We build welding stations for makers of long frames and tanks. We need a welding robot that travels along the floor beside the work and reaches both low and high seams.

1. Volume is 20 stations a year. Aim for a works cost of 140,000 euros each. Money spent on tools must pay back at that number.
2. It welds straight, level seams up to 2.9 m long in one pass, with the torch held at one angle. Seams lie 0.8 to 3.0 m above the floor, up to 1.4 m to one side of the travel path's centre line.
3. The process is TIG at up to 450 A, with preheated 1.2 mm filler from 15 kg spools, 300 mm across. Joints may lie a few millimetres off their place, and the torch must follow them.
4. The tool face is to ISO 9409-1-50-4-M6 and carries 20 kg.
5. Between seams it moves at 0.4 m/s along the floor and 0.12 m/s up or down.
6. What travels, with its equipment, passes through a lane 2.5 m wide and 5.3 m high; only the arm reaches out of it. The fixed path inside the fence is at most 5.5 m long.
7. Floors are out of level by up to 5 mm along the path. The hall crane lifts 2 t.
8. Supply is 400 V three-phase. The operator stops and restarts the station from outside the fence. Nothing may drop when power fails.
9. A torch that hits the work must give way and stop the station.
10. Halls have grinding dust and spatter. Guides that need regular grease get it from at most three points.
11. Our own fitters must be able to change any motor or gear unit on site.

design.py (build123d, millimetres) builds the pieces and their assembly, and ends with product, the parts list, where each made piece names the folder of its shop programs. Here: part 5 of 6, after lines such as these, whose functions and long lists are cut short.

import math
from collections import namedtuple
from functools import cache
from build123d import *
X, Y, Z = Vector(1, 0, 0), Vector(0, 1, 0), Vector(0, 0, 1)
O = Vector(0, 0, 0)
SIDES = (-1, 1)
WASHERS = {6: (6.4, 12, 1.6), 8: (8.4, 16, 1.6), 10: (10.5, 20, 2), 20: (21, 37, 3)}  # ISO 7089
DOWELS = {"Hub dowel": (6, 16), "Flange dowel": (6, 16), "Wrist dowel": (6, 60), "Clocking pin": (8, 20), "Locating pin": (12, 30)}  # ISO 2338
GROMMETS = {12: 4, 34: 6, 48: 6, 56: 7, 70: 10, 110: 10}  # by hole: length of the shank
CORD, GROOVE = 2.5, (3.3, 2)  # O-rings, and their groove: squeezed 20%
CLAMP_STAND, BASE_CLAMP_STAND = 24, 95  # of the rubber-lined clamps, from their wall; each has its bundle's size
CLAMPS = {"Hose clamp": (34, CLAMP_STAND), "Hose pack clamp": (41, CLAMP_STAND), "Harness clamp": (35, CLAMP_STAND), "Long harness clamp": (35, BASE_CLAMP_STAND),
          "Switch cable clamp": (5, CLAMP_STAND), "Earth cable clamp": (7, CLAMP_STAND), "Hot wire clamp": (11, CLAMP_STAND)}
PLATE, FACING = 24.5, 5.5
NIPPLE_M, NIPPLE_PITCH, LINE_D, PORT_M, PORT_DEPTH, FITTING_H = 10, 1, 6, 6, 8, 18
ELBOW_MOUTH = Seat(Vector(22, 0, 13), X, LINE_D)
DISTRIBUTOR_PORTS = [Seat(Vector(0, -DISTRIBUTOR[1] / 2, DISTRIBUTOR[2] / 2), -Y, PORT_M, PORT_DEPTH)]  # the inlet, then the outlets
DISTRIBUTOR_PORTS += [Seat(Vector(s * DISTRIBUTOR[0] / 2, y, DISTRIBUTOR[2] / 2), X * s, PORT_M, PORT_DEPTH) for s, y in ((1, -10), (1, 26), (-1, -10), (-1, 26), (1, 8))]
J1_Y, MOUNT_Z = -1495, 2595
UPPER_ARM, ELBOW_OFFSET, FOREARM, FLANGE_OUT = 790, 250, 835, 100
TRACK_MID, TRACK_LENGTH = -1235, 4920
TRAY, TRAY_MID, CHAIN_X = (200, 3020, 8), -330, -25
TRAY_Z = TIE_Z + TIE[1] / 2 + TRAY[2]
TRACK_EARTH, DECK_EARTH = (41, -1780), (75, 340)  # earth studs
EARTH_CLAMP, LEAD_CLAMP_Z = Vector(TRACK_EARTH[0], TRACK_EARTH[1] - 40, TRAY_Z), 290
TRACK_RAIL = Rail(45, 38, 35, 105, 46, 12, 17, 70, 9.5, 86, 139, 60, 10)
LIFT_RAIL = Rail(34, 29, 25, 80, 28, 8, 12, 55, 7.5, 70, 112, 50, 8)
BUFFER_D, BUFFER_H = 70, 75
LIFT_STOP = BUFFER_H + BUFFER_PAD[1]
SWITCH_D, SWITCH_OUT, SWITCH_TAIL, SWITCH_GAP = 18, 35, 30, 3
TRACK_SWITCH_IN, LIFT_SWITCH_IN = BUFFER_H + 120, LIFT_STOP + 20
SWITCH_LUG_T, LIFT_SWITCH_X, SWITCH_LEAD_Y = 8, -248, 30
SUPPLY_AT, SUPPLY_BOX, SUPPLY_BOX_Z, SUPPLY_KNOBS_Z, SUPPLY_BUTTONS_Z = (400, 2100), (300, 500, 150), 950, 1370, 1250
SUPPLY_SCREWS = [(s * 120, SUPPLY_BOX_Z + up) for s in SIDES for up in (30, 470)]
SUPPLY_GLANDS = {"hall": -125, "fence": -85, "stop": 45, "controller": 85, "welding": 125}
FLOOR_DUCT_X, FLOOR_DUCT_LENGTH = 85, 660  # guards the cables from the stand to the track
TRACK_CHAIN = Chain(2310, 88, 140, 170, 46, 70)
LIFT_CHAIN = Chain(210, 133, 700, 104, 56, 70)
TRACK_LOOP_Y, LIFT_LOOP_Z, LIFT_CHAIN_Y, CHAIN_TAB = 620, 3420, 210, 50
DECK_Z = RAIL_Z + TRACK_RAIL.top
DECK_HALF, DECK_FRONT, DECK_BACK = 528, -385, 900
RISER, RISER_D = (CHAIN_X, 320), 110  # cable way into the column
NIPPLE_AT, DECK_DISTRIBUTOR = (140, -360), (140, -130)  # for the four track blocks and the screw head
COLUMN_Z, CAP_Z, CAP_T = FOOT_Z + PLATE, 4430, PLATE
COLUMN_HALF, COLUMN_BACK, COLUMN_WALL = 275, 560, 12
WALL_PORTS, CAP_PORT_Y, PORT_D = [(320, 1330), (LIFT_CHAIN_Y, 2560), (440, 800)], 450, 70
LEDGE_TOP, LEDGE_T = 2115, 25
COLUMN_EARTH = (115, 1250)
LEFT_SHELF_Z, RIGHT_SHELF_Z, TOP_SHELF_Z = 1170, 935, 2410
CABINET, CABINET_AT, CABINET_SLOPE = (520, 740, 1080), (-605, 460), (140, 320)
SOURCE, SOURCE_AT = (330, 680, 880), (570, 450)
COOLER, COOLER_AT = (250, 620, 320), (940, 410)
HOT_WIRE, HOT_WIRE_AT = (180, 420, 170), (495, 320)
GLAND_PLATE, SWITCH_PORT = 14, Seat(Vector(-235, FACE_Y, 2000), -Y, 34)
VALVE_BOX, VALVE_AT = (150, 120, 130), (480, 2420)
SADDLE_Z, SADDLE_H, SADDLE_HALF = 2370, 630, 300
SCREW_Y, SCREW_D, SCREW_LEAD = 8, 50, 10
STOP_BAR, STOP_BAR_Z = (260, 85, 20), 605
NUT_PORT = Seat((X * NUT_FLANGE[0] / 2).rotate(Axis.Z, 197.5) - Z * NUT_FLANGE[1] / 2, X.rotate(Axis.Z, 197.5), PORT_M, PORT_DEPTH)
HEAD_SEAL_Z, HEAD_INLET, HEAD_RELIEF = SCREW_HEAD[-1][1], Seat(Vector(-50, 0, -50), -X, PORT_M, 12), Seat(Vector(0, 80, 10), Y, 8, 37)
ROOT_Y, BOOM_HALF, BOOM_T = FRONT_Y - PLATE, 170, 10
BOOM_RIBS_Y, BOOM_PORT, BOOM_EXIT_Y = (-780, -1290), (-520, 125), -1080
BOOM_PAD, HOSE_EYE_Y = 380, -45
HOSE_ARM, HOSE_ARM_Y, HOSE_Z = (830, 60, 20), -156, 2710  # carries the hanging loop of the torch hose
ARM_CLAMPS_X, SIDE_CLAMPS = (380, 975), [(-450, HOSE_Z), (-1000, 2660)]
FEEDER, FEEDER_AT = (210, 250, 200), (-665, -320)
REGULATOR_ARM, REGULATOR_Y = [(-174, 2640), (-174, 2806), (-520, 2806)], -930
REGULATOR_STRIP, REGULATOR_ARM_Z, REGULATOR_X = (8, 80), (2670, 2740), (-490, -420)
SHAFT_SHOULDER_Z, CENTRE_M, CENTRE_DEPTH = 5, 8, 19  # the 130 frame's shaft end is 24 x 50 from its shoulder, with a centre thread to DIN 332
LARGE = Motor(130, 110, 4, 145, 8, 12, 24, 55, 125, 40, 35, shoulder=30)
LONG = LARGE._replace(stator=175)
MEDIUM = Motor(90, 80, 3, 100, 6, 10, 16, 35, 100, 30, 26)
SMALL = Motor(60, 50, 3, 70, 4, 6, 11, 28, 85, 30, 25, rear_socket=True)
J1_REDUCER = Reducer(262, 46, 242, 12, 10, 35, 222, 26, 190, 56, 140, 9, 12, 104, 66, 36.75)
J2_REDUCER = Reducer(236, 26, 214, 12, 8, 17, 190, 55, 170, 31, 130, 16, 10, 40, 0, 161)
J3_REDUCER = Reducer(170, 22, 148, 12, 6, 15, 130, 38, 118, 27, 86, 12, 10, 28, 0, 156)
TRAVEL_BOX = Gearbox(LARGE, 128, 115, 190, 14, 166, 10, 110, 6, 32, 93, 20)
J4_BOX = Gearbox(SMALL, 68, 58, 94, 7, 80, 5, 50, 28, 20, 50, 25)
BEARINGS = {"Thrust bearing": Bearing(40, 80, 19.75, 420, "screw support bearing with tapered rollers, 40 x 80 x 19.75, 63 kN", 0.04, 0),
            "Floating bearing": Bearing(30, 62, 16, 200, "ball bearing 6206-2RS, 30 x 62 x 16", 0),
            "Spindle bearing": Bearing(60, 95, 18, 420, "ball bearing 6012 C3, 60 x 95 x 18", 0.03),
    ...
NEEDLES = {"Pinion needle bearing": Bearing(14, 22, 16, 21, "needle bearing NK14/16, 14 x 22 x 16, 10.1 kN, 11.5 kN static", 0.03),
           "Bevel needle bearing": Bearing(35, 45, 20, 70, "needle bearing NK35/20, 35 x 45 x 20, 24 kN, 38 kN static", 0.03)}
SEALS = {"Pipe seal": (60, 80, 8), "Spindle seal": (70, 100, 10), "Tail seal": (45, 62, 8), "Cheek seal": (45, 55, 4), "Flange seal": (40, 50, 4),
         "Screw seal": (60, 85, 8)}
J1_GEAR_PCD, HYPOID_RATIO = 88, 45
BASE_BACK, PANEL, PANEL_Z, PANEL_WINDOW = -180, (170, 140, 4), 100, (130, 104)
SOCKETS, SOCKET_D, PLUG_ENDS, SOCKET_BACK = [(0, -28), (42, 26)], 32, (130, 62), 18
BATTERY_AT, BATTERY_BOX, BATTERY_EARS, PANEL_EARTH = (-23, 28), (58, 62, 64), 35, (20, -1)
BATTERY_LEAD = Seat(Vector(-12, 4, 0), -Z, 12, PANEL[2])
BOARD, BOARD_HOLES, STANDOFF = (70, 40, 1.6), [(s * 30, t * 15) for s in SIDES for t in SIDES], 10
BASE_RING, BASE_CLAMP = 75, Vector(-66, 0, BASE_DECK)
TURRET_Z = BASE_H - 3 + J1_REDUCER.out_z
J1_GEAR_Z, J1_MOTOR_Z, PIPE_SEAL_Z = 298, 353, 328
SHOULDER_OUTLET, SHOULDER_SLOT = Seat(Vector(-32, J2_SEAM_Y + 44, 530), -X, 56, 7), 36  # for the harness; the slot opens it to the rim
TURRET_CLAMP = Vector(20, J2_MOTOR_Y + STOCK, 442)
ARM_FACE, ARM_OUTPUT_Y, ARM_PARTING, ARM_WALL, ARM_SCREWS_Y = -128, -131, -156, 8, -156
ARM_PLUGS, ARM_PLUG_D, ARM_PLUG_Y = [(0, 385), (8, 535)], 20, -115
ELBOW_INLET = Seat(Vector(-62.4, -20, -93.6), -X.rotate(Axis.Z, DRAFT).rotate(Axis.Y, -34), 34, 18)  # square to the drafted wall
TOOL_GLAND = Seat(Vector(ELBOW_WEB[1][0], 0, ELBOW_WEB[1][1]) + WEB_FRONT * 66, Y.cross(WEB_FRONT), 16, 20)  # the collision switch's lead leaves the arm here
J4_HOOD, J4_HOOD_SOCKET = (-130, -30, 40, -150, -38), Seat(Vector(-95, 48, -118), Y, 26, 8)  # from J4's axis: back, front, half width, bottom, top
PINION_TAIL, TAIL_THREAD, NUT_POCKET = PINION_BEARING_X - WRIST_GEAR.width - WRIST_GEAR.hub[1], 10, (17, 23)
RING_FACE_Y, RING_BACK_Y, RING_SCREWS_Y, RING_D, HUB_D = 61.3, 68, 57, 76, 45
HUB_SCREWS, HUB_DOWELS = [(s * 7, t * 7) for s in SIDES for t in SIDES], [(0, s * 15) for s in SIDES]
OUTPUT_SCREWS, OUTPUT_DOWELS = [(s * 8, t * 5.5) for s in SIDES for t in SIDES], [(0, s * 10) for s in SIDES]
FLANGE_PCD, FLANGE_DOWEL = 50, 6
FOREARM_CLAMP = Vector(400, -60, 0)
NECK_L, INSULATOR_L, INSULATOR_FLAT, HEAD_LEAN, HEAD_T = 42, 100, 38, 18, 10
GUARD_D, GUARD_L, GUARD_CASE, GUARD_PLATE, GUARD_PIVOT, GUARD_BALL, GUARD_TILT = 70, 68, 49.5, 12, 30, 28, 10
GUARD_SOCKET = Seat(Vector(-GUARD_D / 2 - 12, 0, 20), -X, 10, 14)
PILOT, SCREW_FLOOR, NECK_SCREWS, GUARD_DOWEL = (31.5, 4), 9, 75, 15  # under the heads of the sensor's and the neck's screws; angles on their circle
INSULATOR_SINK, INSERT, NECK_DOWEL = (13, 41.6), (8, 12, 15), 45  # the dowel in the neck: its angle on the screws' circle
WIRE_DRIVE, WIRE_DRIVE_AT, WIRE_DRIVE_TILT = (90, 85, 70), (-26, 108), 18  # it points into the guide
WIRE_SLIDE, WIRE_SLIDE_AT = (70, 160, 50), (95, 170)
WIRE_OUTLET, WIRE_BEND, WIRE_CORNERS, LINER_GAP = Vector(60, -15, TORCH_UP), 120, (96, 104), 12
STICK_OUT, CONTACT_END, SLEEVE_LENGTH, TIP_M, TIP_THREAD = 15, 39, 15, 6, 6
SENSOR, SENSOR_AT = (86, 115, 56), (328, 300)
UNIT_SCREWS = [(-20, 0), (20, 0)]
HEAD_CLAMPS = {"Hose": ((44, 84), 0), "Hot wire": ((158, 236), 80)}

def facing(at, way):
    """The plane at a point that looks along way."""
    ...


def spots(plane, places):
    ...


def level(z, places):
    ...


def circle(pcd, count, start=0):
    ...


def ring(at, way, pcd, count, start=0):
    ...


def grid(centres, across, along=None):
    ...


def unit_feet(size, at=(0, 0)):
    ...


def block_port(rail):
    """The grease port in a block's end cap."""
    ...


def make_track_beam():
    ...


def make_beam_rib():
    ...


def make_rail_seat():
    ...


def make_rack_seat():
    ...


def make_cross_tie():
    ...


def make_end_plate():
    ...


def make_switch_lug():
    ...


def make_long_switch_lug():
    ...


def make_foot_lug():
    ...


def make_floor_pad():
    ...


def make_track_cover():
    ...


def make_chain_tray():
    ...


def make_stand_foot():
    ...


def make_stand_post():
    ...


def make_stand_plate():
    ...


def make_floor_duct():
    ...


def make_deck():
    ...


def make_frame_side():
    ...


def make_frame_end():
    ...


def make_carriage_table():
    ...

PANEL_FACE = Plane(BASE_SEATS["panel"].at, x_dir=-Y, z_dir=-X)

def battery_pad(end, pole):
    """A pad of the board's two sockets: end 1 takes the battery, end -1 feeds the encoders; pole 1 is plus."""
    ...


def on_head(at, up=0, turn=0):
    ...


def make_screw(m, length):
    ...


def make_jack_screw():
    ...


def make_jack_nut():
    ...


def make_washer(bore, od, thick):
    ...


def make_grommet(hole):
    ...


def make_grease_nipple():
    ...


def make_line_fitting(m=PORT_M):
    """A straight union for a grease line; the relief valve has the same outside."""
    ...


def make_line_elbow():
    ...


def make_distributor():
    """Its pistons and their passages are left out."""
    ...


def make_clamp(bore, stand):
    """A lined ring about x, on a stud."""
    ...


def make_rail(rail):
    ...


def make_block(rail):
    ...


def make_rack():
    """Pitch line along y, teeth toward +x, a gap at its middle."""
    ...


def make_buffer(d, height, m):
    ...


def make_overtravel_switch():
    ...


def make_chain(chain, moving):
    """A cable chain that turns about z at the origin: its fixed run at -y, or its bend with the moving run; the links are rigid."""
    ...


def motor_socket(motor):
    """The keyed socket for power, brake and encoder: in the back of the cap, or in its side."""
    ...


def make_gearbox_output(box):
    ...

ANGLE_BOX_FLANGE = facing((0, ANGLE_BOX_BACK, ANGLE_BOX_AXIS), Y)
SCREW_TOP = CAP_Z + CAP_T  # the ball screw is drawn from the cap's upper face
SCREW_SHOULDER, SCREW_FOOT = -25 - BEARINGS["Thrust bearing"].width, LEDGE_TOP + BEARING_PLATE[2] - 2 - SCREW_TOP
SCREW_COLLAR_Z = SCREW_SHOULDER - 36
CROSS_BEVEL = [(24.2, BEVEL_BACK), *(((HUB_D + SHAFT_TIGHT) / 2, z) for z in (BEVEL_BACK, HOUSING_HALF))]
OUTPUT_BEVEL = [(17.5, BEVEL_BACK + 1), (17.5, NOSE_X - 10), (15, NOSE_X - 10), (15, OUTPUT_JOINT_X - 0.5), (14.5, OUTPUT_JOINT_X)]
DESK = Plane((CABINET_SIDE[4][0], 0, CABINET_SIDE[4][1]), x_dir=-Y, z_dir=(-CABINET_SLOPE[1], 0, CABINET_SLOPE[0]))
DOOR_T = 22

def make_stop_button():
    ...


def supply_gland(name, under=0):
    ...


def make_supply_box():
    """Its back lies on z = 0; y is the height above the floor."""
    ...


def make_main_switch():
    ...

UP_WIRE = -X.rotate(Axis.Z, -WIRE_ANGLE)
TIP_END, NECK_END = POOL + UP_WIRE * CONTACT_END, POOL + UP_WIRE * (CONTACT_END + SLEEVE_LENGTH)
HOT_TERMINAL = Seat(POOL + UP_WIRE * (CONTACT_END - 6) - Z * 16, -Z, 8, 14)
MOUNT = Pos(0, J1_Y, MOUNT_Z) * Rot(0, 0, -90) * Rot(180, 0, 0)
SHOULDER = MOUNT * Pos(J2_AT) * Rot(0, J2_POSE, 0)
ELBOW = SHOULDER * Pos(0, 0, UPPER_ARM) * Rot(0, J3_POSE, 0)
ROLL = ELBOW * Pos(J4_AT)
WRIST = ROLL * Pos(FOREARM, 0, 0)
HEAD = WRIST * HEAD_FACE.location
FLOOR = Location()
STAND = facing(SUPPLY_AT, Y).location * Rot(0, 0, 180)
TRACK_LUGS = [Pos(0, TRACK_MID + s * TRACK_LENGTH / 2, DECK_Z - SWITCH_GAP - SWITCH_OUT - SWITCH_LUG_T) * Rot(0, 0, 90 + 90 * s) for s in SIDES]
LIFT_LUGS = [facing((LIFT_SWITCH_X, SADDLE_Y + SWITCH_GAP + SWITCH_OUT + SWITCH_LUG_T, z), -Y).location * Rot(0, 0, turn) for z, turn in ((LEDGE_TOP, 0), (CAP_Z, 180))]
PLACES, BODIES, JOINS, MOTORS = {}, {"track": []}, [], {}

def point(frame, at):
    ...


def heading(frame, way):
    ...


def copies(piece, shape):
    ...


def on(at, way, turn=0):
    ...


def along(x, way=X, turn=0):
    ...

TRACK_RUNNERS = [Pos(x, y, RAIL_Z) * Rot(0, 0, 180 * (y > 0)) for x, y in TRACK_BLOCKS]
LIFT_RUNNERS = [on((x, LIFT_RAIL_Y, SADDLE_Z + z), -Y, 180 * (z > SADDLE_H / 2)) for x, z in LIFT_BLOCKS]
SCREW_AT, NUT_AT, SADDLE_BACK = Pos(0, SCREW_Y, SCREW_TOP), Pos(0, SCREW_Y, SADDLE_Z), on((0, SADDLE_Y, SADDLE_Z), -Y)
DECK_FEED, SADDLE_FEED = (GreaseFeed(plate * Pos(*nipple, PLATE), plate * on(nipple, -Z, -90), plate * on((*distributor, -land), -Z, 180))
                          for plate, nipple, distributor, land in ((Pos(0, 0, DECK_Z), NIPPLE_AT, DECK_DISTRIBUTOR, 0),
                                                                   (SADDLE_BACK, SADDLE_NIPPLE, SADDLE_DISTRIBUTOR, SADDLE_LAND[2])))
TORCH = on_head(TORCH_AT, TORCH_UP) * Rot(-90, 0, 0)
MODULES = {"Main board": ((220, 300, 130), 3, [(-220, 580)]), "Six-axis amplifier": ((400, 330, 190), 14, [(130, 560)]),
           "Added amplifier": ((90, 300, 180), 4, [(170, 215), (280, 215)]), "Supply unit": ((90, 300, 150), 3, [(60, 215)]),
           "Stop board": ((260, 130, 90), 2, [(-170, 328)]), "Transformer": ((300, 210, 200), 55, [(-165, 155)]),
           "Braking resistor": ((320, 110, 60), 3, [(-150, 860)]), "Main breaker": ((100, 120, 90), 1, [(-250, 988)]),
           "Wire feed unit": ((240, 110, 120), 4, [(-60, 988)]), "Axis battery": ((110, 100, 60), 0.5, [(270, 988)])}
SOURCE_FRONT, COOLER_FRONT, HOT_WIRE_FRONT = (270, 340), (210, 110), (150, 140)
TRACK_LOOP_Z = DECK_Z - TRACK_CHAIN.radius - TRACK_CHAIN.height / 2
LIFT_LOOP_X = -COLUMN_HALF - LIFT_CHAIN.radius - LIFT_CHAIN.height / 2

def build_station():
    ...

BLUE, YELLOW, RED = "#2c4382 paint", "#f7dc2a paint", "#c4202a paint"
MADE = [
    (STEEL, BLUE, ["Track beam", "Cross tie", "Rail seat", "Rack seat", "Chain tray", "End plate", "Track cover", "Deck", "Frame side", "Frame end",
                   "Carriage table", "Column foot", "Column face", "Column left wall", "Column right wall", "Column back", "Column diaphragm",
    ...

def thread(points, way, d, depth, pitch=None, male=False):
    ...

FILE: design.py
def parts_list():
    pieces = {name: {"folder": name.lower().replace(" ", "_"), "material": material, "finish": finish} for material, finish, names in MADE for name in names}
    pieces |= {name: {"bought": "ISO4762 " + name[6:]} for name in PLACES if name.startswith("Screw M")}
    pieces |= {f"Washer M{m}": {"bought": f"ISO7089 M{m}"} for m in WASHERS}
    pieces |= {name: {"bought": f"ISO2338 {d}x{length}"} for name, (d, length) in DOWELS.items()}
    pieces |= {name: {"bought": f"ORING {name[7:]}x{CORD}"} for name in PLACES if name.startswith("O-ring")}
    pieces |= {name: {"bought": standard} for name, standard in (
        ("Earth stud", "ISO4762 M6x8"), ("Panel earth stud", "ISO4762 M4x6"), ("Jack screw", "ISO4017 M20x80"),
        ("Jack nut", "ISO4032 M20"), ("Grease plug", "ISO4026 M8x8"), ("Set screw", "ISO4026 M4x4"), ("Pinion nut", "ISO7040 M8"))}

    def buy(piece, sold_as, kg, finish="steel", threads=(), material="steel"):
        pieces[piece] = {"bought": sold_as, "material": material, "finish": finish, "grams": round(kg * 1000, 1)} | ({"threads": threads} if threads else {})

    def ports(*seats):
        return [row for seat in seats for row in thread([seat.at], *seat[1:])]

    for name, bearing in BEARINGS.items():
        for side, share in (("inner", 0.45), ("outer", 0.55)):
            buy(f"{name} {side} ring", bearing.name, share * bearing.grams / 1000, "ground steel", material="bearing steel 100Cr6")
    for name, bearing in NEEDLES.items():
        buy(name, bearing.name, bearing.grams / 1000, "ground steel", material="bearing steel 100Cr6")
    buy("Shim ring", "shim ring 40 x 50 x 1, steel, DIN 988", 0.0055)
    for name, (bore, od, width) in SEALS.items():
        buy(name, f"rotary shaft seal {bore} x {od} x {width}, type A, nbr", od * width / 16000, "black rubber", material="rubber")
    for size, rating, kg in (("Large", "130 frame, 2.5 kW, 8 N m, 24 N m peak, brake 12 N m", 10), ("Long", "130 frame, 2.7 kW, 12 N m, 36 N m peak, brake 18 N m", 14),
                             ("Medium", "90 frame, 1 kW, 4 N m, 12 N m peak, brake 8 N m", 4.3), ("Small", "60 frame, 0.5 kW, 1.6 N m, 4.8 N m peak, brake 2.3 N m", 1.7)):
        for part, share, finish in (("stator", 0.6, "black paint"), ("rotor", 0.24, "steel"), ("brake", 0.13, "dark grey paint"), ("encoder", 0.03, "#c81e1e plastic")):
            buy(f"{size} motor {part}", f"AC servo motor {rating}, 5000 rpm, 400 V, with 24 V spring brake and safety-rated absolute encoder", share * kg, finish)
    for size in ("Large", "Long"):
        pieces[f"{size} motor rotor"]["threads"] = thread([Z * LARGE.reach], Z, CENTRE_M, CENTRE_DEPTH)
    buy("Small motor hood", pieces["Small motor stator"]["bought"], 0.15, "#d5d3d0 plastic", material="PA6-GF30")
    for axis, unit, rating, kg in (("J1", J1_REDUCER, "hollow, 980 N m", 19.5), ("J2", J2_REDUCER, "1225 N m", 15), ("J3", J3_REDUCER, "495 N m", 7.2)):
        name = f"cycloidal reducer {unit.od} across, {rating}, {unit.ratio} to 1, with main bearings and lip seal"
        buy(f"{axis} reducer case", name, 0.4 * kg, "blackened steel")
        buy(f"{axis} reducer output", name, 0.55 * kg, "grey steel", thread(ring(Z * unit.out_z, Z, unit.out_pcd, unit.out_n), Z, unit.out_m, 2 * unit.out_m))
        buy(f"{axis} reducer input", name, 0.05 * kg, threads=thread(ring(Z * (TURRET_Z - J1_GEAR_Z), Z, J1_GEAR_PCD, 6), -Z, 6, 14) if unit.bore else ())
    for axis, name, motor, plane, kg, share, finish in (
            ("Travel", "planetary gearbox 140, 20 to 1, 320 N m, low backlash", LARGE, facing(Z * -TRAVEL_BOX.length, -Z), 12, 0.3, "dark grey paint"),
            ("Lift", "right-angle bevel gearbox 100, 3 to 1, 120 N m", LARGE, ANGLE_BOX_FLANGE, 11, 0.3, "#4f68b8 paint"),
            ("J4", "planetary gearbox 70, 25 to 1, 50 N m, 90 N m peak, 4.5 kN radial, 1 arcmin", SMALL, facing(Z * -J4_BOX.length, -Z), 1.8, 0.17, "aluminium")):
        buy(f"{axis} gearbox case", name, (0.95 - share) * kg, finish, thread(spots(plane, circle(motor.pcd, 4, 45)), plane.z_dir, motor.m, 2 * motor.m))
        buy(f"{axis} gearbox output", name, share * kg)
        buy(f"{axis} gearbox input", name, 0.05 * kg)
    for axis, rail, size, kg_a_metre, kg in (("Track", TRACK_RAIL, 45, 10.4, 2.7), ("Lift", LIFT_RAIL, 35, 6.3, 1.45)):
        length = rail.holes * rail.pitch
        buy(f"{axis} rail", f"profile rail {size}, {length} long", kg_a_metre * length / 1000, "grey steel")
        buy(f"{axis} block", f"ball carriage for profile rail {size}, with wipers and M6 grease port", kg, "ground steel",
            thread(level(rail.top, grid([(0, 0)], rail.grid)), Z, rail.block_m, 1.8 * rail.block_m) + ports(block_port(rail)))
    for axis in ("J5", "J6"):
        name = f"hypoid reducer set {RING_D}, {HYPOID_RATIO} to 1, lapped pair, for {axis}"
        buy(f"{axis} hypoid ring", name, 0.58)
        buy(f"{axis} hypoid pinion", name, 0.13, threads=thread([Z * (PINION_TAIL + 1)], Z, 8, TAIL_THREAD + 1, male=True))
    for piece, shank, screws, kg in (("Cross bevel", CROSS_BEVEL, HUB_SCREWS, 0.19), ("Output bevel", OUTPUT_BEVEL, OUTPUT_SCREWS, 0.46)):
        buy(piece, f"mitre gear module 2.5, 20 teeth, case-hardened, lapped with its mate, mounting distance {shank[-1][1]}", kg,
            threads=thread(level(shank[-1][1], screws), Z, 6, 14))
    buy("Rack", "rack module 3, 29 x 29, hardened and ground", 21.8, "blackened steel")
    name = "ball screw 50 x 10 with nut and safety nut, 68 kN"
    buy("Ball screw", name, 34, "bright steel", thread([Z * SCREW_COLLAR_Z], Z, SCREW_D, SCREW_COLLAR_Z - SCREW_FOOT - 8, SCREW_LEAD, True) + thread([Z * 17], Z, 40, 15, 1.5, True))
    buy("Ball nut", name, 3, "grey steel", thread([Z * 77], Z, SCREW_D, 127, SCREW_LEAD) + ports(NUT_PORT))
    buy("Screw lock nut", "slotted lock nut KM8, M40 x 1.5, self-locking", 0.09, threads=thread([O], -Z, 40, 9, 1.5))
    buy("Spindle lock nut", "slotted lock nut KM12, M60 x 2, self-locking", 0.16, threads=thread([O], -Z, 60, 11, 2))
    buy("Spindle key", "parallel key DIN 6885 A 10 x 8 x 18", 0.01)
    buy("Pinion key", "parallel key DIN 6885 A 3 x 3 x 10", 0.0007)
    buy("Coupling", "disc coupling 66, bores 30 with keyways, 150 N m", 0.5, "aluminium", material="aluminium")
    buy("Buffer", "rubber buffer 70 x 75, M12 stud", 0.45, "black rubber", thread([O], Z, 12, 14.4, male=True), "rubber")
    buy("Swing stop", "stop pin 22 x 19 with urethane sleeve, M12 stud", 0.05, "zinc steel", thread([O], Z, 12, 14.4, male=True))
    buy("Overtravel switch", "inductive safety switch M18 x 1, 24 V, range 8, two channels", 0.09, "nickel", thread([O], Z, SWITCH_D, SWITCH_TAIL, 1, True), "brass")
    for part, track_kg, lift_kg in (("run", 12, 0.4), ("bend", 2.4, 1.9)):
        buy(f"Track chain {part}", "cable carrier 150 x 32 inside, radius 88, with end brackets and their cable tie combs", track_kg, "#a59b86 paint")
        buy(f"Lift chain {part}", "cable carrier 84 x 42 inside, radius 133, with end brackets and their cable tie combs", lift_kg, "#3a3a3c plastic", material="PA6-GF30")
    name = "way bellows 610 wide, 70 closed to 1600 open, bonded to its end frames"
    buy("Upper bellows", name, 2.5, "#4a4a48 fabric", material="fabric")
    buy("Lower bellows", name, 2.5, "#1c1c1c fabric", material="fabric")
    buy("Bellows frame", name, 0.8, "black paint")
    buy("Eye bolt", "eye bolt DIN 580 M10", 0.11, "zinc steel", thread([O], Z, 10, 16, male=True))
    for hole in GROMMETS:
        buy(f"Grommet {hole}", f"rubber grommet for a {hole} hole, nbr", hole / 5000, "black rubber", material="rubber")
    for piece, (bore, stand) in CLAMPS.items():
        buy(piece, f"rubber-lined cable clamp {bore} on an M8 stud, {stand} from the wall", (stand + bore / 2) / 1000, "blackened steel", thread([O], Z, 8, 12, male=True))
    buy("Lock washer", "spring lock washer M4, DIN 127 B, 4.1 x 7.6 x 0.9", 0.0002, "zinc steel")
    buy("Grease nipple", "grease nipple M10x1, straight, cone head", 0.006, "zinc steel", thread([O], Z, NIPPLE_M, 5.5, NIPPLE_PITCH, True))
    buy("Line elbow", "elbow union M10x1 taper, for a 6 grease line", 0.03, "zinc steel", thread([O], Z, NIPPLE_M, 8, NIPPLE_PITCH, True))
    buy("Line fitting", "straight union M6 taper, for a 6 grease line", 0.012, "zinc steel", thread([O], Z, PORT_M, 6, male=True))
    buy("Relief valve", "grease relief fitting M8 taper, opens at 0.1 bar", 0.013, "zinc steel", thread([O], Z, HEAD_RELIEF.d, 6, male=True))
    buy("Grease distributor", "progressive grease distributor, five outlets of 0.2 cm3 a stroke", 1, "zinc steel", ports(*DISTRIBUTOR_PORTS))
    buy("Tool gland", "cable gland M16 x 1.5", 0.008, "black plastic", thread([O], Z, TOOL_GLAND.d, 8, 1.5, True), "PA6")
    buy("Core plug", "blanking plug M20 x 1.5", 0.003, "black plastic", thread([O], Z, ARM_PLUG_D, 6, 1.5, True), "PA6")
    buy("Power socket", "rectangular connector size 16B with its latched plug, 630 V, contacts: 6 of 40 A, 16 of 16 A, 8 of 10 A and earth", 0.6, "#8d9094 paint",
        material="aluminium")
    buy("Base socket", "keyed circular signal connector M32 with its plug, shielded, 41 contacts, 60 V, 5 A", 0.25, "nickel",
        thread([O], Z, SOCKET_D, SOCKET_BACK, 1.5, True), "zinc")
    buy("Socket nut", "hex lock nut M32x1.5, 36 across flats, 4 high", 0.01, "nickel", thread([O], -Z, SOCKET_D, 4, 1.5), "brass")
    buy("Battery box", "battery box with four alkaline C cells, 6 V", 0.4, "black plastic", material="ABS")
    buy("Standoff", "hexagon standoff M3 x 10, male and female", 0.002, "brass", thread([O], Z, 3, 3.5, male=True) + thread([Z * STANDOFF], Z, 3, 7), "brass")

    def feet(size):
        return thread(level(0, unit_feet(size)), -Z, 8, 18)

    name = "robot controller for eight axes in a B cabinet, 400 V three-phase, 7.5 kVA, with pendant and safety-rated position limits for J1 to J6"
    buy("Cabinet", name, 70, "#77786f paint", feet(CABINET))
    for piece, kg, finish in (("Cabinet door", 16, "#efe6c4 paint"), ("Door latch", 0.3, "#33302a plastic"), ("Pendant", 1.3, "#6d6d70 plastic"),
                              ("Stop button", 0.1, "red plastic"), ("Cabinet fan", 0.4, "black plastic"), *((n, m[1], "#2f7040 plastic" if "board" in n else "zinc steel") for n, m in MODULES.items())):
        buy(piece, name, kg, finish)
    name = "supply box 400 V with lockable 63 A main switch, 16 A and 32 A breakers, two-channel emergency stop, start, reset and mode key"
    buy("Supply box", name, 9, "#c9cac4 paint", thread(level(0, SUPPLY_SCREWS), -Z, 8, 15))
    buy("Main switch", name, 0.4, "red plastic")
    buy("Track stop button", name, 0.1, "red plastic")
    for piece, name, size, kg, front in (("Welding source", "TIG power source 500 A, 400 V three-phase, 18 kVA", SOURCE, 95, "#2a2426 plastic"),
                                         ("Cooler", "torch cooler 400 V, 1.5 kW, with flow switch", COOLER, 22, "#2a2426 plastic"),
                                         ("Hot wire source", "filler preheating power source 220 A, 400 V, with thermal cut-out, remote start and safe enable", HOT_WIRE, 14, "#a5a5a5 plastic")):
        buy(piece, name, kg, RED, feet(size))
        buy(f"{piece} front", name, 0.5, front, material="ABS")
    buy("Wire feeder", "four-roll wire feeder 42 V 4 A, with tachometer and insulated rolls, 0.8 to 1.6 mm", 7, "black paint", feet(FEEDER))
    buy("Spool drum", "spool holder with cover and 15 kg wire spool 300", 17, "#3c3c40 plastic", thread([(0, s * 20, 0) for s in SIDES], -Z, 8, 18), "PP")
    buy("Valve box", "shielding gas valve box 24 V with pressure switch", 2.5, RED)
    buy("Regulator", "gas regulator with flow gauge", 1, "#b9b7ad paint", thread([(s * (REGULATOR_X[1] - REGULATOR_X[0]) / 2, 0, 0) for s in SIDES], -Z, 8, 18), "aluminium")
    pair = thread(level(0, UNIT_SCREWS), -Z, 6, 14)
    buy("Wire drive", "pull wire drive 42 V 2 A, with tachometer and insulated rolls", 1.1, "black paint", pair, "aluminium")
    buy("Wire guide", "filler wire guide with locking cross slides and PTFE liner", 1, "aluminium", pair + thread([NECK_END], UP_WIRE, TIP_M, TIP_THREAD, male=True), "aluminium")
    buy("Tip sleeve", "ceramic insulating sleeve M6, 12 across, 15 long", 0.004, "#e9e6dc ceramic", thread([NECK_END], UP_WIRE, TIP_M, SLEEVE_LENGTH), "ceramic")
    buy("Contact tip", "copper contact tip M6 for 1.2 filler, 220 A, with its terminal", 0.015, "copper", thread([TIP_END], -UP_WIRE, TIP_M, TIP_THREAD, male=True), "copper")
    buy("Threaded insert", "solid steel threaded insert M8 in M12, 15 long", 0.007, "blackened steel",
        thread([O], -Z, INSERT[0], INSERT[2]) + thread([O], -Z, INSERT[1], INSERT[2], male=True))
    name = "robot collision sensor 70, spring-seated, lets go at 60 N m, gives 10 degrees, with two-channel switch 24 V"
    buy("Collision sensor case", name, 0.55, YELLOW, material="aluminium")
    buy("Collision sensor plate", name, 0.3, YELLOW, thread(ring(Z * GUARD_L, Z, FLANGE_PCD, 4, NECK_SCREWS), Z, 6, GUARD_PLATE))
    buy("Seam sensor", "laser seam sensor 24 V, Ethernet", 0.7, "#1d3f94 paint", pair, "aluminium")
    buy("Torch", "water-cooled TIG machine torch 500 A", 1.6, "#2b2b2d plastic", thread([Z * -122], Z, 16, 12, 1.5, True), "brass")
    buy("Nozzle", "ceramic gas nozzle with gas lens and 3.2 tungsten", 0.06, "#e8a6bd ceramic", thread([Z * -122], Z, 16, 14, 1.5), "ceramic")
    return pieces


# ======== Motion ========

TRAVEL = (TRACK_MID - TRACK_LENGTH / 2 + BUFFER_H - DECK_FRONT, TRACK_MID + TRACK_LENGTH / 2 - BUFFER_H - DECK_BACK)
LIFT = (LEDGE_TOP + LIFT_STOP - SADDLE_Z, CAP_Z - LIFT_STOP - SADDLE_Z - STOP_BAR_Z - STOP_BAR[2])


def hinge(name, parent, frame, at, axis, moves=None, limits=None):
    return {"name": name, "type": "hinge", "on": parent, "moves": moves or name, "at": point(frame, at), "axis": heading(frame, axis)} | ({"range": limits} if limits else {})


def couple(follows, drive, ratio, between, unit=False):
    return {"follows": follows, "drive": drive, "ratio": ratio, "between": between} | ({"unit": True} if unit else {})


def drive(joint, rated, peak, speed):
    return {"joint": joint, "by": MOTORS[joint], "rated": rated, "peak": peak, "speed": speed, "brake": True}


def traced(runs):
    """runs: a body, its frame, and the points that are passed on it. Gives each point with its body and direction."""
    points = [(body, Vector(point(frame, p))) for body, frame, *places in runs for p in places]
    legs = [b[1] - a[1] for a, b in zip(points, points[1:])]
    ways = [legs[0], *(a + b for a, b in zip(legs, legs[1:])), legs[-1]]
    return [(body, at, way.normalized()) for (body, at), way in zip(points, ways)]


def cable(d, finish, *runs):
    return {"d": d, "finish": finish, "through": [[body, list(at), list(way)] for body, at, way in traced(runs)]}


def beside(out, angle, *runs):
    """A cable's place in a bundle: so far out from its middle line, at an angle about it."""
    moved, side = [], None
    for body, at, way in traced(runs):
        side = way.cross(Y if abs(way.Z) > 0.9 else Z) if side is None else side - way * side.dot(way)
        moved.append((body, FLOOR, at + side.normalized().rotate(Axis(O, way), angle) * out))
    return moved


def plug(axis, motor, body, lead):
    """A lead's last run, into its motor's socket."""
    piece, number = MOTORS[axis][0].rsplit("-", 1)
    socket = motor_socket(motor)
    return body, PLACES[piece][int(number) - 1], socket.at + socket.way * lead, socket.at

def cables():
    black, grey, orange, earth = "black rubber", "#b9bab5 plastic", "#d9701e plastic", "#9fd36a plastic"

    def track(*places):
        return "track", FLOOR, *places

    def carriage(*places):
        return "carriage", FLOOR, *places

    def boom(*places):
        return "boom", FLOOR, *places

    def flange(*places):
        return "flange", FLOOR, *places

    def head(*places):
        return "head", HEAD, *places

    def saddle(*places):
        return "boom", SADDLE_BACK, *places

    # Ways that several cables share
    r, fixed = TRACK_CHAIN.radius, TRACK_LOOP_Y - TRACK_CHAIN.fixed
    low, high = TRACK_LOOP_Z - r, TRACK_LOOP_Z + r

    def track_way(lane):
        x, riser = CHAIN_X + lane, CHAIN_X + 0.65 * lane
        return [track((x, fixed - 170, low), (x, fixed - 110, low), (x, fixed, low), (x, fixed + 100, low)),
                carriage((x, TRACK_LOOP_Y - 45, low), *[Vector(x, TRACK_LOOP_Y, TRACK_LOOP_Z) - (Z * r).rotate(Axis.X, angle) for angle in range(0, 181, 30)], (x, TRACK_LOOP_Y - 45, high),
                         (x, TRACK_LOOP_Y - 140, high), (riser, 410, high - 4),
                         (riser, 340, 432), (riser, RISER[1], 500), (riser, RISER[1], 680))]

    back = CABINET_AT[0] + CABINET[0] / 2 + GLAND_PLATE
    port_y, port_z = WALL_PORTS[0]
    from_cabinet = carriage((back, port_y, port_z), (-255, port_y, port_z))
    rising = carriage((-170, port_y, port_z + 35), (-135, port_y, port_z + 130))
    near, far = LIFT_LOOP_X + LIFT_CHAIN.radius, LIFT_LOOP_X - LIFT_CHAIN.radius

    def lift_way(lane):
        y, port = LIFT_CHAIN_Y + lane, LIFT_CHAIN_Y + 0.55 * lane
        return [carriage((-135, port + 10, 2250), (-165, port, 2440), (-269, port, 2554), (near, y, 2670), (near, y, 3150)),
                boom((near, y, LIFT_LOOP_Z), (LIFT_LOOP_X + 94, y, LIFT_LOOP_Z + 94), (LIFT_LOOP_X, y, LIFT_LOOP_Z + LIFT_CHAIN.radius),
                     (LIFT_LOOP_X - 94, y, LIFT_LOOP_Z + 94), (far, y, LIFT_LOOP_Z), (far, y, 2750), (far + 25, y - 5, 2675), (far + 70 + 0.4 * lane, y - 70, 2650))]

    through_boom = boom((-420, -10, 2655), (-320, -100, 2695), (-235, -190, 2718), (-208, -290, 2720), (-210, -445, 2720),
                        (-BOOM_HALF, BOOM_PORT[0] + 3, MOUNT_Z + BOOM_PORT[1]), (-100, -560, 2724), (-20, -660, 2732), (0, -780, 2735),
                        (0, -900, 2735), (0, -1030, 2700), (0, BOOM_EXIT_Y, 2625))
    # The harness is clamped in base and turret and twists between them; it has a loop for J2's range, and doubles back round J3,
    # where it is 650 long and the ends of the range take 470
    low_clamp, high_clamp, inlet = BASE_CLAMP - Z * BASE_CLAMP_STAND, TURRET_CLAMP + Y * CLAMP_STAND, ELBOW_INLET
    through_base = [("boom", MOUNT, low_clamp - X * 9, low_clamp + X * 9, (-17, 0, 113), (0, 0, 160), (0, 0, 250)),
                    ("turret", MOUNT, (0, 0, 345), (3, 2, 388), high_clamp - Z * 9, high_clamp + Z * 9)]
    through_cover = [("turret", MOUNT, (23, 28, 497), (16, 76, 524), SHOULDER_OUTLET.at + Vector(18, -2, 0), SHOULDER_OUTLET.at - X * 12)]
    round_j3 = [(X * out).rotate(Axis.Y, angle) + Y * y for out, angle, y in
                ((148, 22, -73), (150, 50, -78), (150, 78, -82), (150, 106, -84), (150, 134, -88), (154, 158, -80), (160, 167, -46), (168, 160, -14), (170, 142, -12))]
    through_arm = [("turret", MOUNT, (-90, 98, 566), (-150, 50, 596), (-235, -20, 578), (-280, -70, 505), (-230, -90, 430), (-140, -90, 430), (-88, -84, 510)),
                   ("upper arm", SHOULDER, (-50, -66, 215), (-14, -95, 205), (-14, -128, 205), (-12, -153, 232), (-8, ARM_PARTING, 290), (6, ARM_PARTING, 560),
                    (5, -153, 616), (4, -129, 643), (4, -108, 645)),
                   ("elbow", ELBOW, *round_j3, inlet.at + inlet.way * 30, inlet.at + inlet.way * 6, inlet.at - inlet.way * 22)]
    out_of_elbow = [("elbow", ELBOW, (-10, -14, -80), (50, 2, -78), (76, 40, -38), (61, 90, -11), (60, 125, -9), (52, 150, 24))]
    through_spindle = [("elbow", ELBOW, (35, 138, 90), (10, 80, 180), (20, 18, 242), (75, 0, ELBOW_OFFSET), (130, 0, ELBOW_OFFSET))]

    def pins(socket, u=0, v=0):
        x, y = SOCKETS[socket]
        return "boom", MOUNT * PANEL_FACE.location, (x + u, y + v, PANEL[2] - SOCKET_BACK), (0.94 * x + u, 0.94 * y + v, -32)

    def hybrid(d, finish, angle, *runs):
        """A motor's lead. It forks at the base's clamp: phases, earth and brake go to the power socket, the encoder's pairs to the signal socket."""
        tails = [cable(tail, finish, *beside(11, angle, pins(k), through_base[0])[:2], *runs[:2]) for k, tail in enumerate((d - 3, 5))]
        return [*tails, cable(d, finish, *runs)]

    def to_elbow(angle, closed, *runs):
        """A lead's way in the harness, whose last four leads close up behind the shoulder."""
        shoulder = len(traced(through_base + through_cover))
        return beside(11, angle, *harness)[:shoulder] + beside(7.6, closed, *harness, *runs)[shoulder:]

    def switch(body, lug, order=1):
        """A lead's first run, out of its switch's tail."""
        reach = TRACK_SWITCH_IN if body == "track" else LIFT_SWITCH_IN
        return body, lug, *[(0, up, SWITCH_LUG_T - SWITCH_TAIL - out) for up, out in ((reach, 0), (reach - 7, 17), (reach - 25, 24), (45, 20))][::order]

    def wrist_coil(s):
        """A turn and a half in the forearm, which let the motors come out to be plugged in."""
        return "forearm", ROLL, *[X * x + (Y * s * out).rotate(Axis.X, angle) for x, out, angle in
                                  ((300, 6, -540), (344, 9, -545), (374, 22, -502), *((392 + 12 * k, 30, 60 * k - 445) for k in range(8)))]

    def socket(at, size, z, up, front, u, s):
        """One of the six sockets on a welding unit's front, and a point before it."""
        mouth = Vector(at[0] + u * front[0] / 4, at[1] - size[1] / 2 - 24, z + up + s * (front[1] / 2 - 24))
        return [mouth, mouth - Y * 45]

    def source(up, u, s):
        return socket(SOURCE_AT, SOURCE, RIGHT_SHELF_Z, up, SOURCE_FRONT, u, s)

    def hot_wire(u, s=-1):
        return socket(HOT_WIRE_AT, HOT_WIRE, TOP_SHELF_Z, 85, HOT_WIRE_FRONT, u, s)

    def cooler(u):
        return socket(COOLER_AT, COOLER, RIGHT_SHELF_Z, 240, COOLER_FRONT, u, -1)

    def from_hall(lane, d):
        y = fixed - 380 - lane
        return [track((-900, y, d / 2), (-600, y, d / 2 + 1), (-400, y, d / 2 + 18), (CHAIN_X + lane - 70, y + 50, 160)), *track_way(lane)]

    def from_box(gland, lane):
        """Down the stand, through the floor duct, and under the ties to the chain's fixed end."""
        across = FLOOR_DUCT_X + 0.5 * (SUPPLY_GLANDS[gland] - FLOOR_DUCT_X)
        x, chain = SUPPLY_AT[0] - across, CHAIN_X + lane
        turn = [Vector((x + chain) / 2, fixed - 580, 10) + (X * (x - chain) / 2).rotate(Axis.Z, -angle) for angle in range(0, 181, 45)]
        return [("track", STAND, supply_gland(gland), supply_gland(gland, 100), (across, 300, 70), (across, 130, 55), (across, 36, -40), (across, 24, -170), (across, 16, -400)),
                track(*[(x, TRACK_MID + TRACK_LENGTH / 2 + y, z) for y, z in ((50, 16), (-150, 10))], (x, fixed - 380, 10), *turn, (chain, fixed - 500, 40), (chain, fixed - 340, 160)),
                *track_way(lane)]

    def union(body, place, port):
        """A grease line's first run, out of its fitting."""
        return body, place, *[port.at + port.way * (FITTING_H + out) for out in (0, 10)]

    def grease_lines(body, feed, supply, *branches):
        """From the nipple's elbow to the distributor, and from each outlet by its way to a piece's port."""
        inlet, *outlets = (union(body, feed.distributor, port) for port in DISTRIBUTOR_PORTS)
        lines = [((body, feed.elbow, ELBOW_MOUTH.at, ELBOW_MOUTH.at + X * 10), supply, inlet)]
        lines += [(outlet, way, union(body, place, port)) for outlet, (way, place, port) in zip(outlets, branches)]
        return [cable(LINE_D, "#d8d4c8 plastic", start, way, (*end[:2], *end[:1:-1])) for start, way, end in lines]

    def clamped(bundle):
        """The way through one of the head's clamps."""
        at, turn = HEAD_CLAMPS[bundle]
        return head(*[Vector(*at, HEAD_T + CLAMP_STAND) + X.rotate(Axis.Z, turn) * run for run in (-25, 0, 25)])

    def quad(d, *runs):
        """Four chain-rated single cores in the place of one thick cable; each bends over 7.5 diameters or more in the track chain."""
        return [cable(d, black, *beside(d / math.sqrt(2), angle, *runs)) for angle in range(45, 360, 90)]

    harness = through_base + through_cover + through_arm
    cabinet = Pos(*CABINET_AT, LEFT_SHELF_Z)
    up_to_cabinet = carriage((-110, port_y, 1120), (-165, port_y, port_z - 35), (-255, port_y, port_z), (back, port_y, port_z))
    panel = MOUNT * PANEL_FACE.location
    board = panel * on((*BATTERY_AT, -STANDOFF), -Z)
    near_end, far_end = (TRACK_MID + s * (TRACK_LENGTH / 2 - CLAMP_STAND) for s in SIDES)
    gland, eye = Vector(-671, 60, 2034), Vector(BOOM_PAD / 2 + 24, J1_Y + HOSE_EYE_Y, MOUNT_Z + PLATE / 2)
    torch, pull, guide = HEAD * TORCH, HEAD * on_head(WIRE_DRIVE_AT, turn=WIRE_DRIVE_TILT), HEAD * on_head(WIRE_SLIDE_AT)
    festoon = [carriage(gland, (-690, -25, 2010), (-722, -85, 1890), (-680, -110, 1630), (-575, -160, 1303), (-455, -250, 1060), (-300, -400, 850), (-190, -520, 735),
                        (-114, -650, 700), (-26, -800, 720), (54, -1000, 830)), flange((10, -1800, 1570))]
    up_to_torch = head((-133, 117, -60), (-56, 60, -106), (26, 38, -113))
    to_sensor = [flange((-25, -1900, 1650), (-42, -1915, 1570), (-45, -1955, 1518), (-48, -2000, 1626), (-75, -2150, 1722), (-50, -2300, 1778), (0, -2375, 1765)),
                 ("head", HEAD * on_head(SENSOR_AT), *[(-20, SENSOR[1] / 2 + up, SENSOR[2] / 2) for up in (62, 40)])]
    swag = carriage(gland + Z * 16, (-665, -20, 2062), (-615, -75, 2000), (-555, -90, 1850), (-470, -120, 1560), (-378, -180, 1220), (-270, -280, 890), (-74, -380, 741), (190, -380, 758),
                    (470, -260, 900))
    # The hose pack falls from the boom's tip in a loop to the forearm, and from there in another to the head.
    # It and the festoon allow less than the bare arm's ranges; with the head fitted, the controller keeps within their length
    arm_y, side_x, on_forearm = HOSE_ARM_Y - HOSE_ARM[2] - CLAMP_STAND, BOOM_HALF + CLAMP_STAND, FOREARM_CLAMP - Y * CLAMP_STAND
    along_boom = boom((1068, arm_y, HOSE_Z - 140), *[(x + s * 20, arm_y, HOSE_Z) for x in ARM_CLAMPS_X[::-1] for s in (1, 0, -1)], (240, -260, HOSE_Z),
                      *[(side_x, y + s * 20, z) for y, z in SIDE_CLAMPS for s in (1, 0, -1)], (215, -1280, 2625))
    pack = [boom(*[eye + Y * s * 25 for s in (1, 0, -1)], (216, -1630, 2560), (222, -1655, 2430), (218, -1670, 2150)),
            ("forearm", FLOOR, (217, -1690, 1602), (181, -1660, 1428), (117, -1570, 1367), (84, -1450, 1420)),
            ("forearm", ROLL, on_forearm + Vector(-62, 0, 45), *[on_forearm + X * s * 14 for s in (-1, 0, 1)], (560, -96, 0), (680, -102, 15)),
            flange((104, -1790, 1650), (70, -1870, 1620), (45, -1945, 1700))]
    coil = [(-395 + 82 * math.sin(math.radians(a)), 55 - a / 24, 1090 + 148 * math.cos(math.radians(a))) for a in range(60, 1140, 60)]
    hank = [(-336 + a / 36, 20 - 45 * math.sin(math.radians(a)), 1380 - 100 * math.cos(math.radians(a))) for a in range(0, 660, 60)]
    desk = Pos(*CABINET_AT, LEFT_SHELF_Z) * DESK.offset(DOOR_T).location
    sleeve_end = (400, -26, 164)

    inside = [
        # from the hall to the supply box: mains, and the fence's gate switch and stop buttons
        *[cable(d, finish, ("track", STAND, supply_gland(gland), supply_gland(gland, 100),
                            *[(SUPPLY_GLANDS[gland], d / 2 + up, out) for up, out in ((300, 80), (140, 100), (30, 200), (2, 330), (1, 460))]))
          for gland, d, finish in (("hall", 26, black), ("fence", 8, grey))],
        # from the supply box: the stop circuit with start, reset and mode, and mains to the controller and to the welding source
        cable(8, grey, *from_box("stop", -42), *beside(10, 270, up_to_cabinet)),
        cable(11, black, *from_box("controller", -28), *beside(22, 270, up_to_cabinet)),
        *quad(7, *from_box("welding", 16), carriage((40, 400, 770), (160, 452, 800), (300, 452, 800), (380, 490, 812), (410, 590, 820), (520, 810, 815), (570, 930, 900),
                                                    (570, 890, 1025), (570, 790, 1040))),
        # from the hall: gas to the valve box, and the work's return lead
        cable(10, "blue plastic", *from_hall(-6, 10), carriage((-60, 400, 1200), (-60, 400, 2330), (-170, 240, 2520), (-260, 232, 2545), (-330, 260, 2540),
                                                               (-350, 350, 2435), (-350, 420, 2420))),
        *quad(11, *from_hall(47, 28), carriage((60, 380, 765), (160, 426, 800), (330, 426, 800), (520, 300, 760), (660, 60, 780), (650, -30, 940),
                                               *source(260, 1, -1)[::-1])),
        # protective earth
        cable(7, earth, *from_hall(66, 7)[:1], track(*[EARTH_CLAMP + Vector(0, y, CLAMP_STAND) for y in (-60, -8, 8)], (*TRACK_EARTH, TRAY_Z + 7.6))),
        cable(7, earth, track((*TRACK_EARTH, TRAY_Z + 7.6), track_way(66)[0][-1]), track_way(66)[1][:-4], carriage((*DECK_EARTH, DECK_Z - 7.6))),
        cable(3, earth, pins(0), ("boom", panel, (10, -13, -46), (*PANEL_EARTH, -30), (*PANEL_EARTH, -4.9))),
        # overtravel switches
        cable(5, grey, switch("track", TRACK_LUGS[0]), track((0, near_end, LEAD_CLAMP_Z + 20), (0, near_end, LEAD_CLAMP_Z), (0, near_end, 60),
              (0, near_end + 48, 9), (0, near_end + 110, 4), (-50, fixed - 720, 4), (-60, fixed - 600, 14), (-85, fixed - 300, 150)), *track_way(-62), *beside(26, 230, up_to_cabinet)),
        cable(5, grey, switch("track", TRACK_LUGS[1]), track((0, far_end, LEAD_CLAMP_Z + 20), (0, far_end, LEAD_CLAMP_Z), (0, far_end, 60),
              (0, far_end - 48, 9), (0, far_end - 110, 4), (-190, fixed - 60, 4), (-200, fixed - 200, 14), (-130, fixed - 330, 130)), *track_way(-52), *beside(26, 310, up_to_cabinet)),
        cable(5, grey, *beside(26, 75, from_cabinet, rising), carriage((-215, 170, 1920), SWITCH_PORT.at + Y * 36, SWITCH_PORT.at - Y * 5,
              *[(LIFT_SWITCH_X, SWITCH_LEAD_Y, LEDGE_TOP + z) for z in (-50, 20)]), switch("carriage", LIFT_LUGS[0], -1)),
        cable(5, grey, *beside(26, 100, from_cabinet, rising), carriage((10, 420, 2000), (12, 440, 3000), (12, 440, SCREW_TOP), (0, 400, SCREW_TOP + 40), (-150, 220, SCREW_TOP + 30),
              (-235, 75, SCREW_TOP + 40), *[(LIFT_SWITCH_X, SWITCH_LEAD_Y, CAP_Z + z) for z in (30, -20)]), switch("carriage", LIFT_LUGS[1], -1)),
        # travel and lift motors
        cable(13, orange, *beside(22, 200, from_cabinet), carriage((-170, 350, 1270), (-150, 400, 1150), (-165, 435, 880), (-235, 440, 803), (-310, 442, 800),
                                                                   (-350, 520, 790), (-290, 640, 770), (-205, 715, 756), (-215, 780, 752)), plug("travel", LARGE, "carriage", 40)),
        cable(13, black, *beside(22, 150, from_cabinet, rising), carriage((-20, 430, 2000), (-10, 450, 3000), (-10, 450, 4500), (0, 450, 4680), (0, 405, 4775), (0, 330, 4778)),
              plug("lift", LARGE, "carriage", 30)),
        # arm: power and signal cables to the base
        *[cable(d, black, *beside(out, turn, from_cabinet, rising), *lift_way(lane), *beside(6 + 5 * k, 50 + 180 * k, through_boom),
                ("boom", panel, bend, *[(*SOCKETS[k], PANEL[2] + PLUG_ENDS[k] + run) for run in (20, 0)]))
          for k, (d, out, turn, lane, bend) in enumerate(((20, 0, 0, -8, (-6, -56, 207)), (13, 22, 30, -31, (34, -16, 190))))],
        # harness: one lead to each of the arm's motors, and in their midst one for the head's collision sensor, sleeved where it leaves the elbow
        *hybrid(12.5, black, 0, *beside(11, 0, *through_base, *through_cover), ("turret", MOUNT, (-88, 124, 532), (-124, 110, 535)), plug("J1", LARGE, "turret", 16)),
        *hybrid(12.5, black, 70, *beside(11, 70, *through_base), ("turret", MOUNT, (44, 44, 492), (34, 130, 490), (24, 186, 512)), plug("J2", LONG, "turret", 22)),
        *hybrid(10.5, grey, 134, *to_elbow(134, 85), ("elbow", ELBOW, (-18, 10, -80), (-16, 58, -102), (-6, 90, -90)), plug("J3", MEDIUM, "elbow", 14)),
        *hybrid(9.5, grey, 189, *to_elbow(189, 178, *out_of_elbow), ("elbow", ELBOW, (-10, 164, 24), (-110, 150, -10), (-150, 132, 60), (-108, 104, 124)),
                ("elbow", ROLL, J4_HOOD_SOCKET.at + Y * 16, J4_HOOD_SOCKET.at)),
        *hybrid(9.5, grey, 242, *to_elbow(242, 266, *out_of_elbow, *through_spindle), wrist_coil(-1), plug("J5", SMALL, "forearm", 14)),
        *hybrid(9.5, grey, 296, *to_elbow(296, 354, *out_of_elbow, *through_spindle), wrist_coil(1), plug("J6", SMALL, "forearm", 14)),
        cable(4, black, pins(1), *harness, ("elbow", ELBOW, (0, -22, -72), (90, -18, -40), (140, -4, 34), *[TOOL_GLAND.at + TOOL_GLAND.way * out for out in (-26, -10, 26)])),
        cable(16, "#e6dfd0 plastic", ("elbow", ELBOW, *[TOOL_GLAND.at + TOOL_GLAND.way * out for out in (26, 36)], (285, 0, 8), (338, -6, 108), sleeve_end)),
        cable(4, black, ("elbow", ELBOW, sleeve_end, (450, -70, 190)), ("forearm", ROLL, (480, -150, -20), (410, -200, 30), (335, -130, 20)),
              *beside(17, 290, *pack)[-9:], ("flange", WRIST * along(FLANGE_OUT), *[GUARD_SOCKET.at + Vector(*out) for out in ((-34, 60), (-36, 16), (-16, 0), (0, 0))])),
        # the cabinet's battery to the added amplifiers, and the wire feed unit to the festoon's gland
        cable(4, grey, ("carriage", cabinet, (30, 317, 988), (30, 338, 976), (30, 345, 940), (30, 345, 420), (30, 300, 378), (30, 290, 350))),
        cable(8, grey, ("carriage", cabinet, (-40, -120, 948), (-44, -128, 905), (-60, -220, 866), (-66, 4 - CABINET[1] / 2, 864))),
        # grease from the deck's nipple to the four track blocks, and up inside the column to the screw head
        *grease_lines("carriage", DECK_FEED, carriage((NIPPLE_AT[0], -270, DECK_Z - 14)),
                      *[(carriage(*[(math.copysign(x, place.position.X), y, DECK_Z - 18) for x, y in way]), place, block_port(TRACK_RAIL))
                        for place, way in zip(TRACK_RUNNERS, 2 * (((420, -140), (462, -150)), ((330, -98), (420, -10), (430, 380), (478, 465))))],
                      (carriage((30, -112, 406), (5, -60, 406), (5, 220, 412), (0, 272, 418), (-5, 292, 460), (-5, 292, 700), (40, 410, 1100), (40, 420, 3500), (16, 458, CAP_Z - 80),
                                (16, 458, SCREW_TOP), (8, 410, SCREW_TOP + 52), (-140, 220, SCREW_TOP + 40), (-228, 75, SCREW_TOP + 50),
                                *[(LIFT_SWITCH_X + 7, SWITCH_LEAD_Y, CAP_Z + z) for z in (32, 0)], (-215, 28, CAP_Z - 22), (-130, 12, CAP_Z - 26)),
                       SCREW_AT, HEAD_INLET)),
        # grease from the saddle's nipple to the four lift blocks and the ball nut
        *grease_lines("boom", SADDLE_FEED, saddle((255, 200, -8), (190, 210, -6), (150, 210, -10), (110, 222, -17)),
                      *[(saddle(*way), place, block_port(LIFT_RAIL)) for place, way in zip(LIFT_RUNNERS, (
                          ((0, 315, -14), (-120, 305, -14), (-182, 240, -17)), ((0, 351, -14), (-120, 358, -14), (-182, 410, -17)),
                          ((181, 300, -18), (190, 250, -17)), ((181, 366, -18), (190, 410, -17))))],
                      (saddle((0, 333, -14), (-95, 325, -20), (-136, 260, -24), (-138, 60, -20), (-134, 14, -18), (-112, -8, -20)), NUT_AT, NUT_PORT)),
        # battery to its board, and the board to the signal socket
        *[cable(1.6, finish, ("boom", panel, *[BATTERY_LEAD.at + Vector(1.5 * s, 0, z) for z in (PANEL[2], -18)]), ("boom", board, (18 + 2 * s, 12 + s, 24), (*battery_pad(1, s), 12), (*battery_pad(1, s), BOARD[2])))
          for s, finish in zip(SIDES, ("black plastic", "red plastic"))],
        *[cable(1.6, finish, pins(1, -2 * s, 5), ("boom", board, (45, 2 * s - 6, 32), (-10, 2 * s - 4, 30), (*battery_pad(-1, s), 14), (*battery_pad(-1, s), BOARD[2])))
          for s, finish in zip(SIDES, ("black plastic", "red plastic"))],
        # the hot wire source's control cable, up inside the column
        cable(8, grey, *beside(22, 290, from_cabinet, rising), carriage((60, 260, 2000), (140, 220, 2300), (175, 210, 2490), *[(x, *WALL_PORTS[1]) for x in (250, 290)],
                                                                        (350, 160, 2556), (372, 50, 2548), (415, 5, 2543), *hot_wire(-1, 1)[::-1])),
        # gas valve, wire feeder, and the supplies of the cooler and the hot wire source
        cable(6, grey, carriage((-390, VALVE_AT[0], VALVE_AT[1] - VALVE_BOX[2] / 2), (-390, VALVE_AT[0], LEFT_SHELF_Z + CABINET[2]))),
        cable(10, black, *beside(24, 340, from_cabinet, rising), *lift_way(14), boom((-450, 60, 2640), (-440, 0, 2570), (-560, -90, 2520), (-620, -155, 2520), (-620, -195, 2520))),
        cable(10, black, carriage((680, 790, 1120), (700, 850, 1120), (810, 880, 1100), (920, 840, 1120), (940, 770, 1120))),
        cable(10, black, carriage((480, 790, 1700), (480, 850, 1740), (490, 760, 2200), (495, 610, 2480), (495, 530, 2495))),
    ]

    outside = [
        # festoon to the head: the torch's control cable and its arc voltage lead, the pull drive, the seam sensor and its earth
        cable(24, black, *beside(9, 0, *festoon), up_to_torch, ("head", torch, (-110, -44, 200), (-64, -16, 158), (-32, -8, 136))),
        cable(5, black, *beside(14, 110, *festoon), *beside(16, 90, up_to_torch), ("head", torch, (-90, -20, 234), (-25, 0, 234))),
        cable(18, black, *beside(13, 180, *festoon), flange((-30, -1930, 1680)), ("head", pull, (-15, -100, 40), (0, -WIRE_DRIVE[1] / 2, 40))),
        *[cable(6, finish, *beside(17, turn, *festoon), *beside(3.5, turn, *to_sensor)) for finish, turn in ((black, 270), (earth, 90))],
        # controller to the welding source, and to the cooler's flow switch with its spare length in a coil
        cable(18, black, swag, carriage(*source(260, 0, -1)[::-1])),
        cable(8, "#77787a plastic", carriage((back, port_y - 45, port_z), (-305, 255, 1325), (-322, 90, 1290), *coil, (-330, -130, 1100), (-255, -290, 868), (-74, -392, 728),
                                             (190, -392, 745), (600, -260, 900), *cooler(0)[::-1])),
        # torch hose with current and water, which hangs in a deep loop for the lift's stroke; the cooler's two hoses
        cable(22, black, carriage(*source(260, -1, -1), (560, -110, 1020), (725, -200, 727), (778, -200, 499), (894, -200, 399), (986, -200, 488), (1025, -200, 799),
                                  (1058, -200, 1438)), *beside(6, 0, along_boom), *beside(7, 0, *pack), head((-70, 100, 30)), *beside(5.5, 0, clamped("Hose")),
              ("head", torch, (-75, 66, 160), (-23, 23, 132))),
        *[cable(10, finish, carriage(*cooler(u), (800 + 30 * u, -40, 1200), *source(260, (1 - u) / 2, 1)[::-1])) for u, finish in ((-1, "red plastic"), (1, "blue plastic"))],
        # hot wire: its lead to the contact tip, and its return to the work's terminal
        cable(11, black, carriage(*hot_wire(0), (520, -60, 2330), (760, -170, 1900), (900, -190, 1820), (1020, -215, 1960)), *beside(11, 180, along_boom), *beside(14, 110, *pack),
              head((-50, 100, 38)), *beside(11, 180, clamped("Hose")), head((105, 100, 48), (135, 145, 44)), clamped("Hot wire"),
              ("head", guide, *[HOT_TERMINAL.at + Vector(*out) for out in ((-14, 60, -56), (-3, 14, -38), (0, 0, 0))])),
        cable(11, black, carriage(*hot_wire(1), (600, -10, 2300), (640, -20, 1650), *source(660, 1, -1)[::-1])),
        # filler wire from the spool through the feeder to the pull drive
        cable(6, "#d8d4c8 plastic", boom((-790, -277, 2840), (-810, -440, 2745), (-850, -485, 2610), (-830, -420, 2537), (-770, -410, 2532))),
        cable(14, "#d8d4c8 plastic", boom((-535, -410, 2532), (-480, -412, 2530), (-384, -450, 2520), (-235, -610, 2510), (-130, -860, 2437), (-69, -1050, 2440),
                                          (110, -1200, 2500), (215, -1400, 2575)), *beside(12, 180, *pack), ("head", pull, (-125, -40, 28), WIRE_OUTLET - X * 140, WIRE_OUTLET - X * 120)),
        cable(5, "#d8d4c8 plastic", ("head", pull, WIRE_OUTLET, WIRE_OUTLET + X * LINER_GAP)),
        # gas from the valve through the regulator to the torch
        cable(8, "#3f8fe0 plastic", carriage((-310, 420, 2450), (-308, 380, 2460), (-305, 290, 2590), (near, 243, 2670), (near, 243, 3150)), lift_way(33)[1],
              boom((-520, -100, 2645), (-590, -480, 2660), (-625, -850, 2800), (-590, -925, 2834), (-545, REGULATOR_Y, 2834))),
        cable(8, "#3f8fe0 plastic", boom((-370, REGULATOR_Y, 2834), (-240, REGULATOR_Y, 2842), (-160, -940, 2862), (155, -1000, 2866), (205, -1070, 2800), (222, -1300, 2650)),
              *beside(13, 250, *pack), flange((0, -2000, 1700), (-45, -2050, 1665), (-70, -2140, 1692), (-65, -2260, 1747)), ("head", torch, (0, -55, 100), (0, -33, 100))),
        # earth bond from the cabinet to the column, its spare length in a hank
        cable(7, "#c9d64a plastic", carriage((-365, 90, 1290), (-362, 62, 1290), *hank, (-326, 84, 1256), (-308, *COLUMN_EARTH), (-COLUMN_HALF - 7.6, *COLUMN_EARTH))),
        # pendant
        cable(7, grey, carriage((-755, 68, 1915), (-760, 42, 1895), (-780, 35, 1725), (-863, 40, 1438), (-900, 60, 1250), (-950, 250, 1215), (-1010, 540, 1500)),
              ("carriage", desk, (-130, -200, 25), (-130, -150, 25))),
    ]
    return inside + outside


if __name__ == "__main__":
    order = build_station()
    assembly = Compound(children=[
        *copies("Track beam", make_track_beam()),  # Track beam
        *copies("Cross tie", make_cross_tie()),  # Cross tie
        *copies("Beam rib", make_beam_rib()),  # Beam rib
        *copies("Rail seat", make_rail_seat()),  # Rail seat
        *copies("Rack seat", make_rack_seat()),  # Rack seat
        *copies("Chain tray", make_chain_tray()),  # Chain tray
        *copies("End plate", make_end_plate()),  # End plate
        *copies("Switch lug", make_switch_lug()),  # Switch lug
        *copies("Long switch lug", make_long_switch_lug()),  # Long switch lug
        *copies("Stand foot", make_stand_foot()),  # Stand foot
        *copies("Stand post", make_stand_post()),  # Stand post
        *copies("Stand plate", make_stand_plate()),  # Stand plate
        *copies("Floor duct", make_floor_duct()),  # Floor duct
        *copies("Supply box", make_supply_box()),  # Supply box
        *copies("Main switch", make_main_switch()),  # Main switch
        *copies("Track stop button", make_stop_button()),  # Track stop button
        *copies("Foot lug", make_foot_lug()),  # Foot lug
        *copies("Floor pad", make_floor_pad()),  # Floor pad
        *copies("Jack screw", make_jack_screw()),  # Jack screw
        *copies("Jack nut", make_jack_nut()),  # Jack nut
        *copies("Track rail", make_rail(TRACK_RAIL)),  # Track rail
        *copies("Rack", make_rack()),  # Rack
        *copies("Track block", make_block(TRACK_RAIL)),  # Track block
        *copies("Buffer", make_buffer(BUFFER_D, BUFFER_H, 12)),  # Buffer
        *copies("Switch cable clamp", make_clamp(*CLAMPS["Switch cable clamp"])),  # Switch cable clamp
        *copies("Overtravel switch", make_overtravel_switch()),  # Overtravel switch
        *copies("Track cover", make_track_cover()),  # Track cover
        *copies("Track chain run", make_chain(TRACK_CHAIN, moving=False)),  # Track chain run
        *copies("Track chain bend", make_chain(TRACK_CHAIN, moving=True)),  # Track chain bend
        *copies("Washer M6", make_washer(*WASHERS[6])),  # Washer M6
        *copies("Earth stud", make_screw(6, 8)),  # Earth stud
        *copies("Earth cable clamp", make_clamp(*CLAMPS["Earth cable clamp"])),  # Earth cable clamp
        *copies("Deck", make_deck()),  # Deck
        *copies("Frame side", make_frame_side()),  # Frame side
        *copies("Frame end", make_frame_end()),  # Frame end
        *copies("Carriage table", make_carriage_table()),  # Carriage table
        *copies("Grease nipple", make_grease_nipple()),  # Grease nipple
        *copies("Line elbow", make_line_elbow()),  # Line elbow
        *copies("Line fitting", make_line_fitting()),  # Line fitting
        *copies("Grease distributor", make_distributor()),  # Grease distributor
        *copies("Grommet 110", make_grommet(110)),  # Grommet 110
        *copies("Travel gearbox output", make_gearbox_output(TRAVEL_BOX)),  # Travel gearbox output
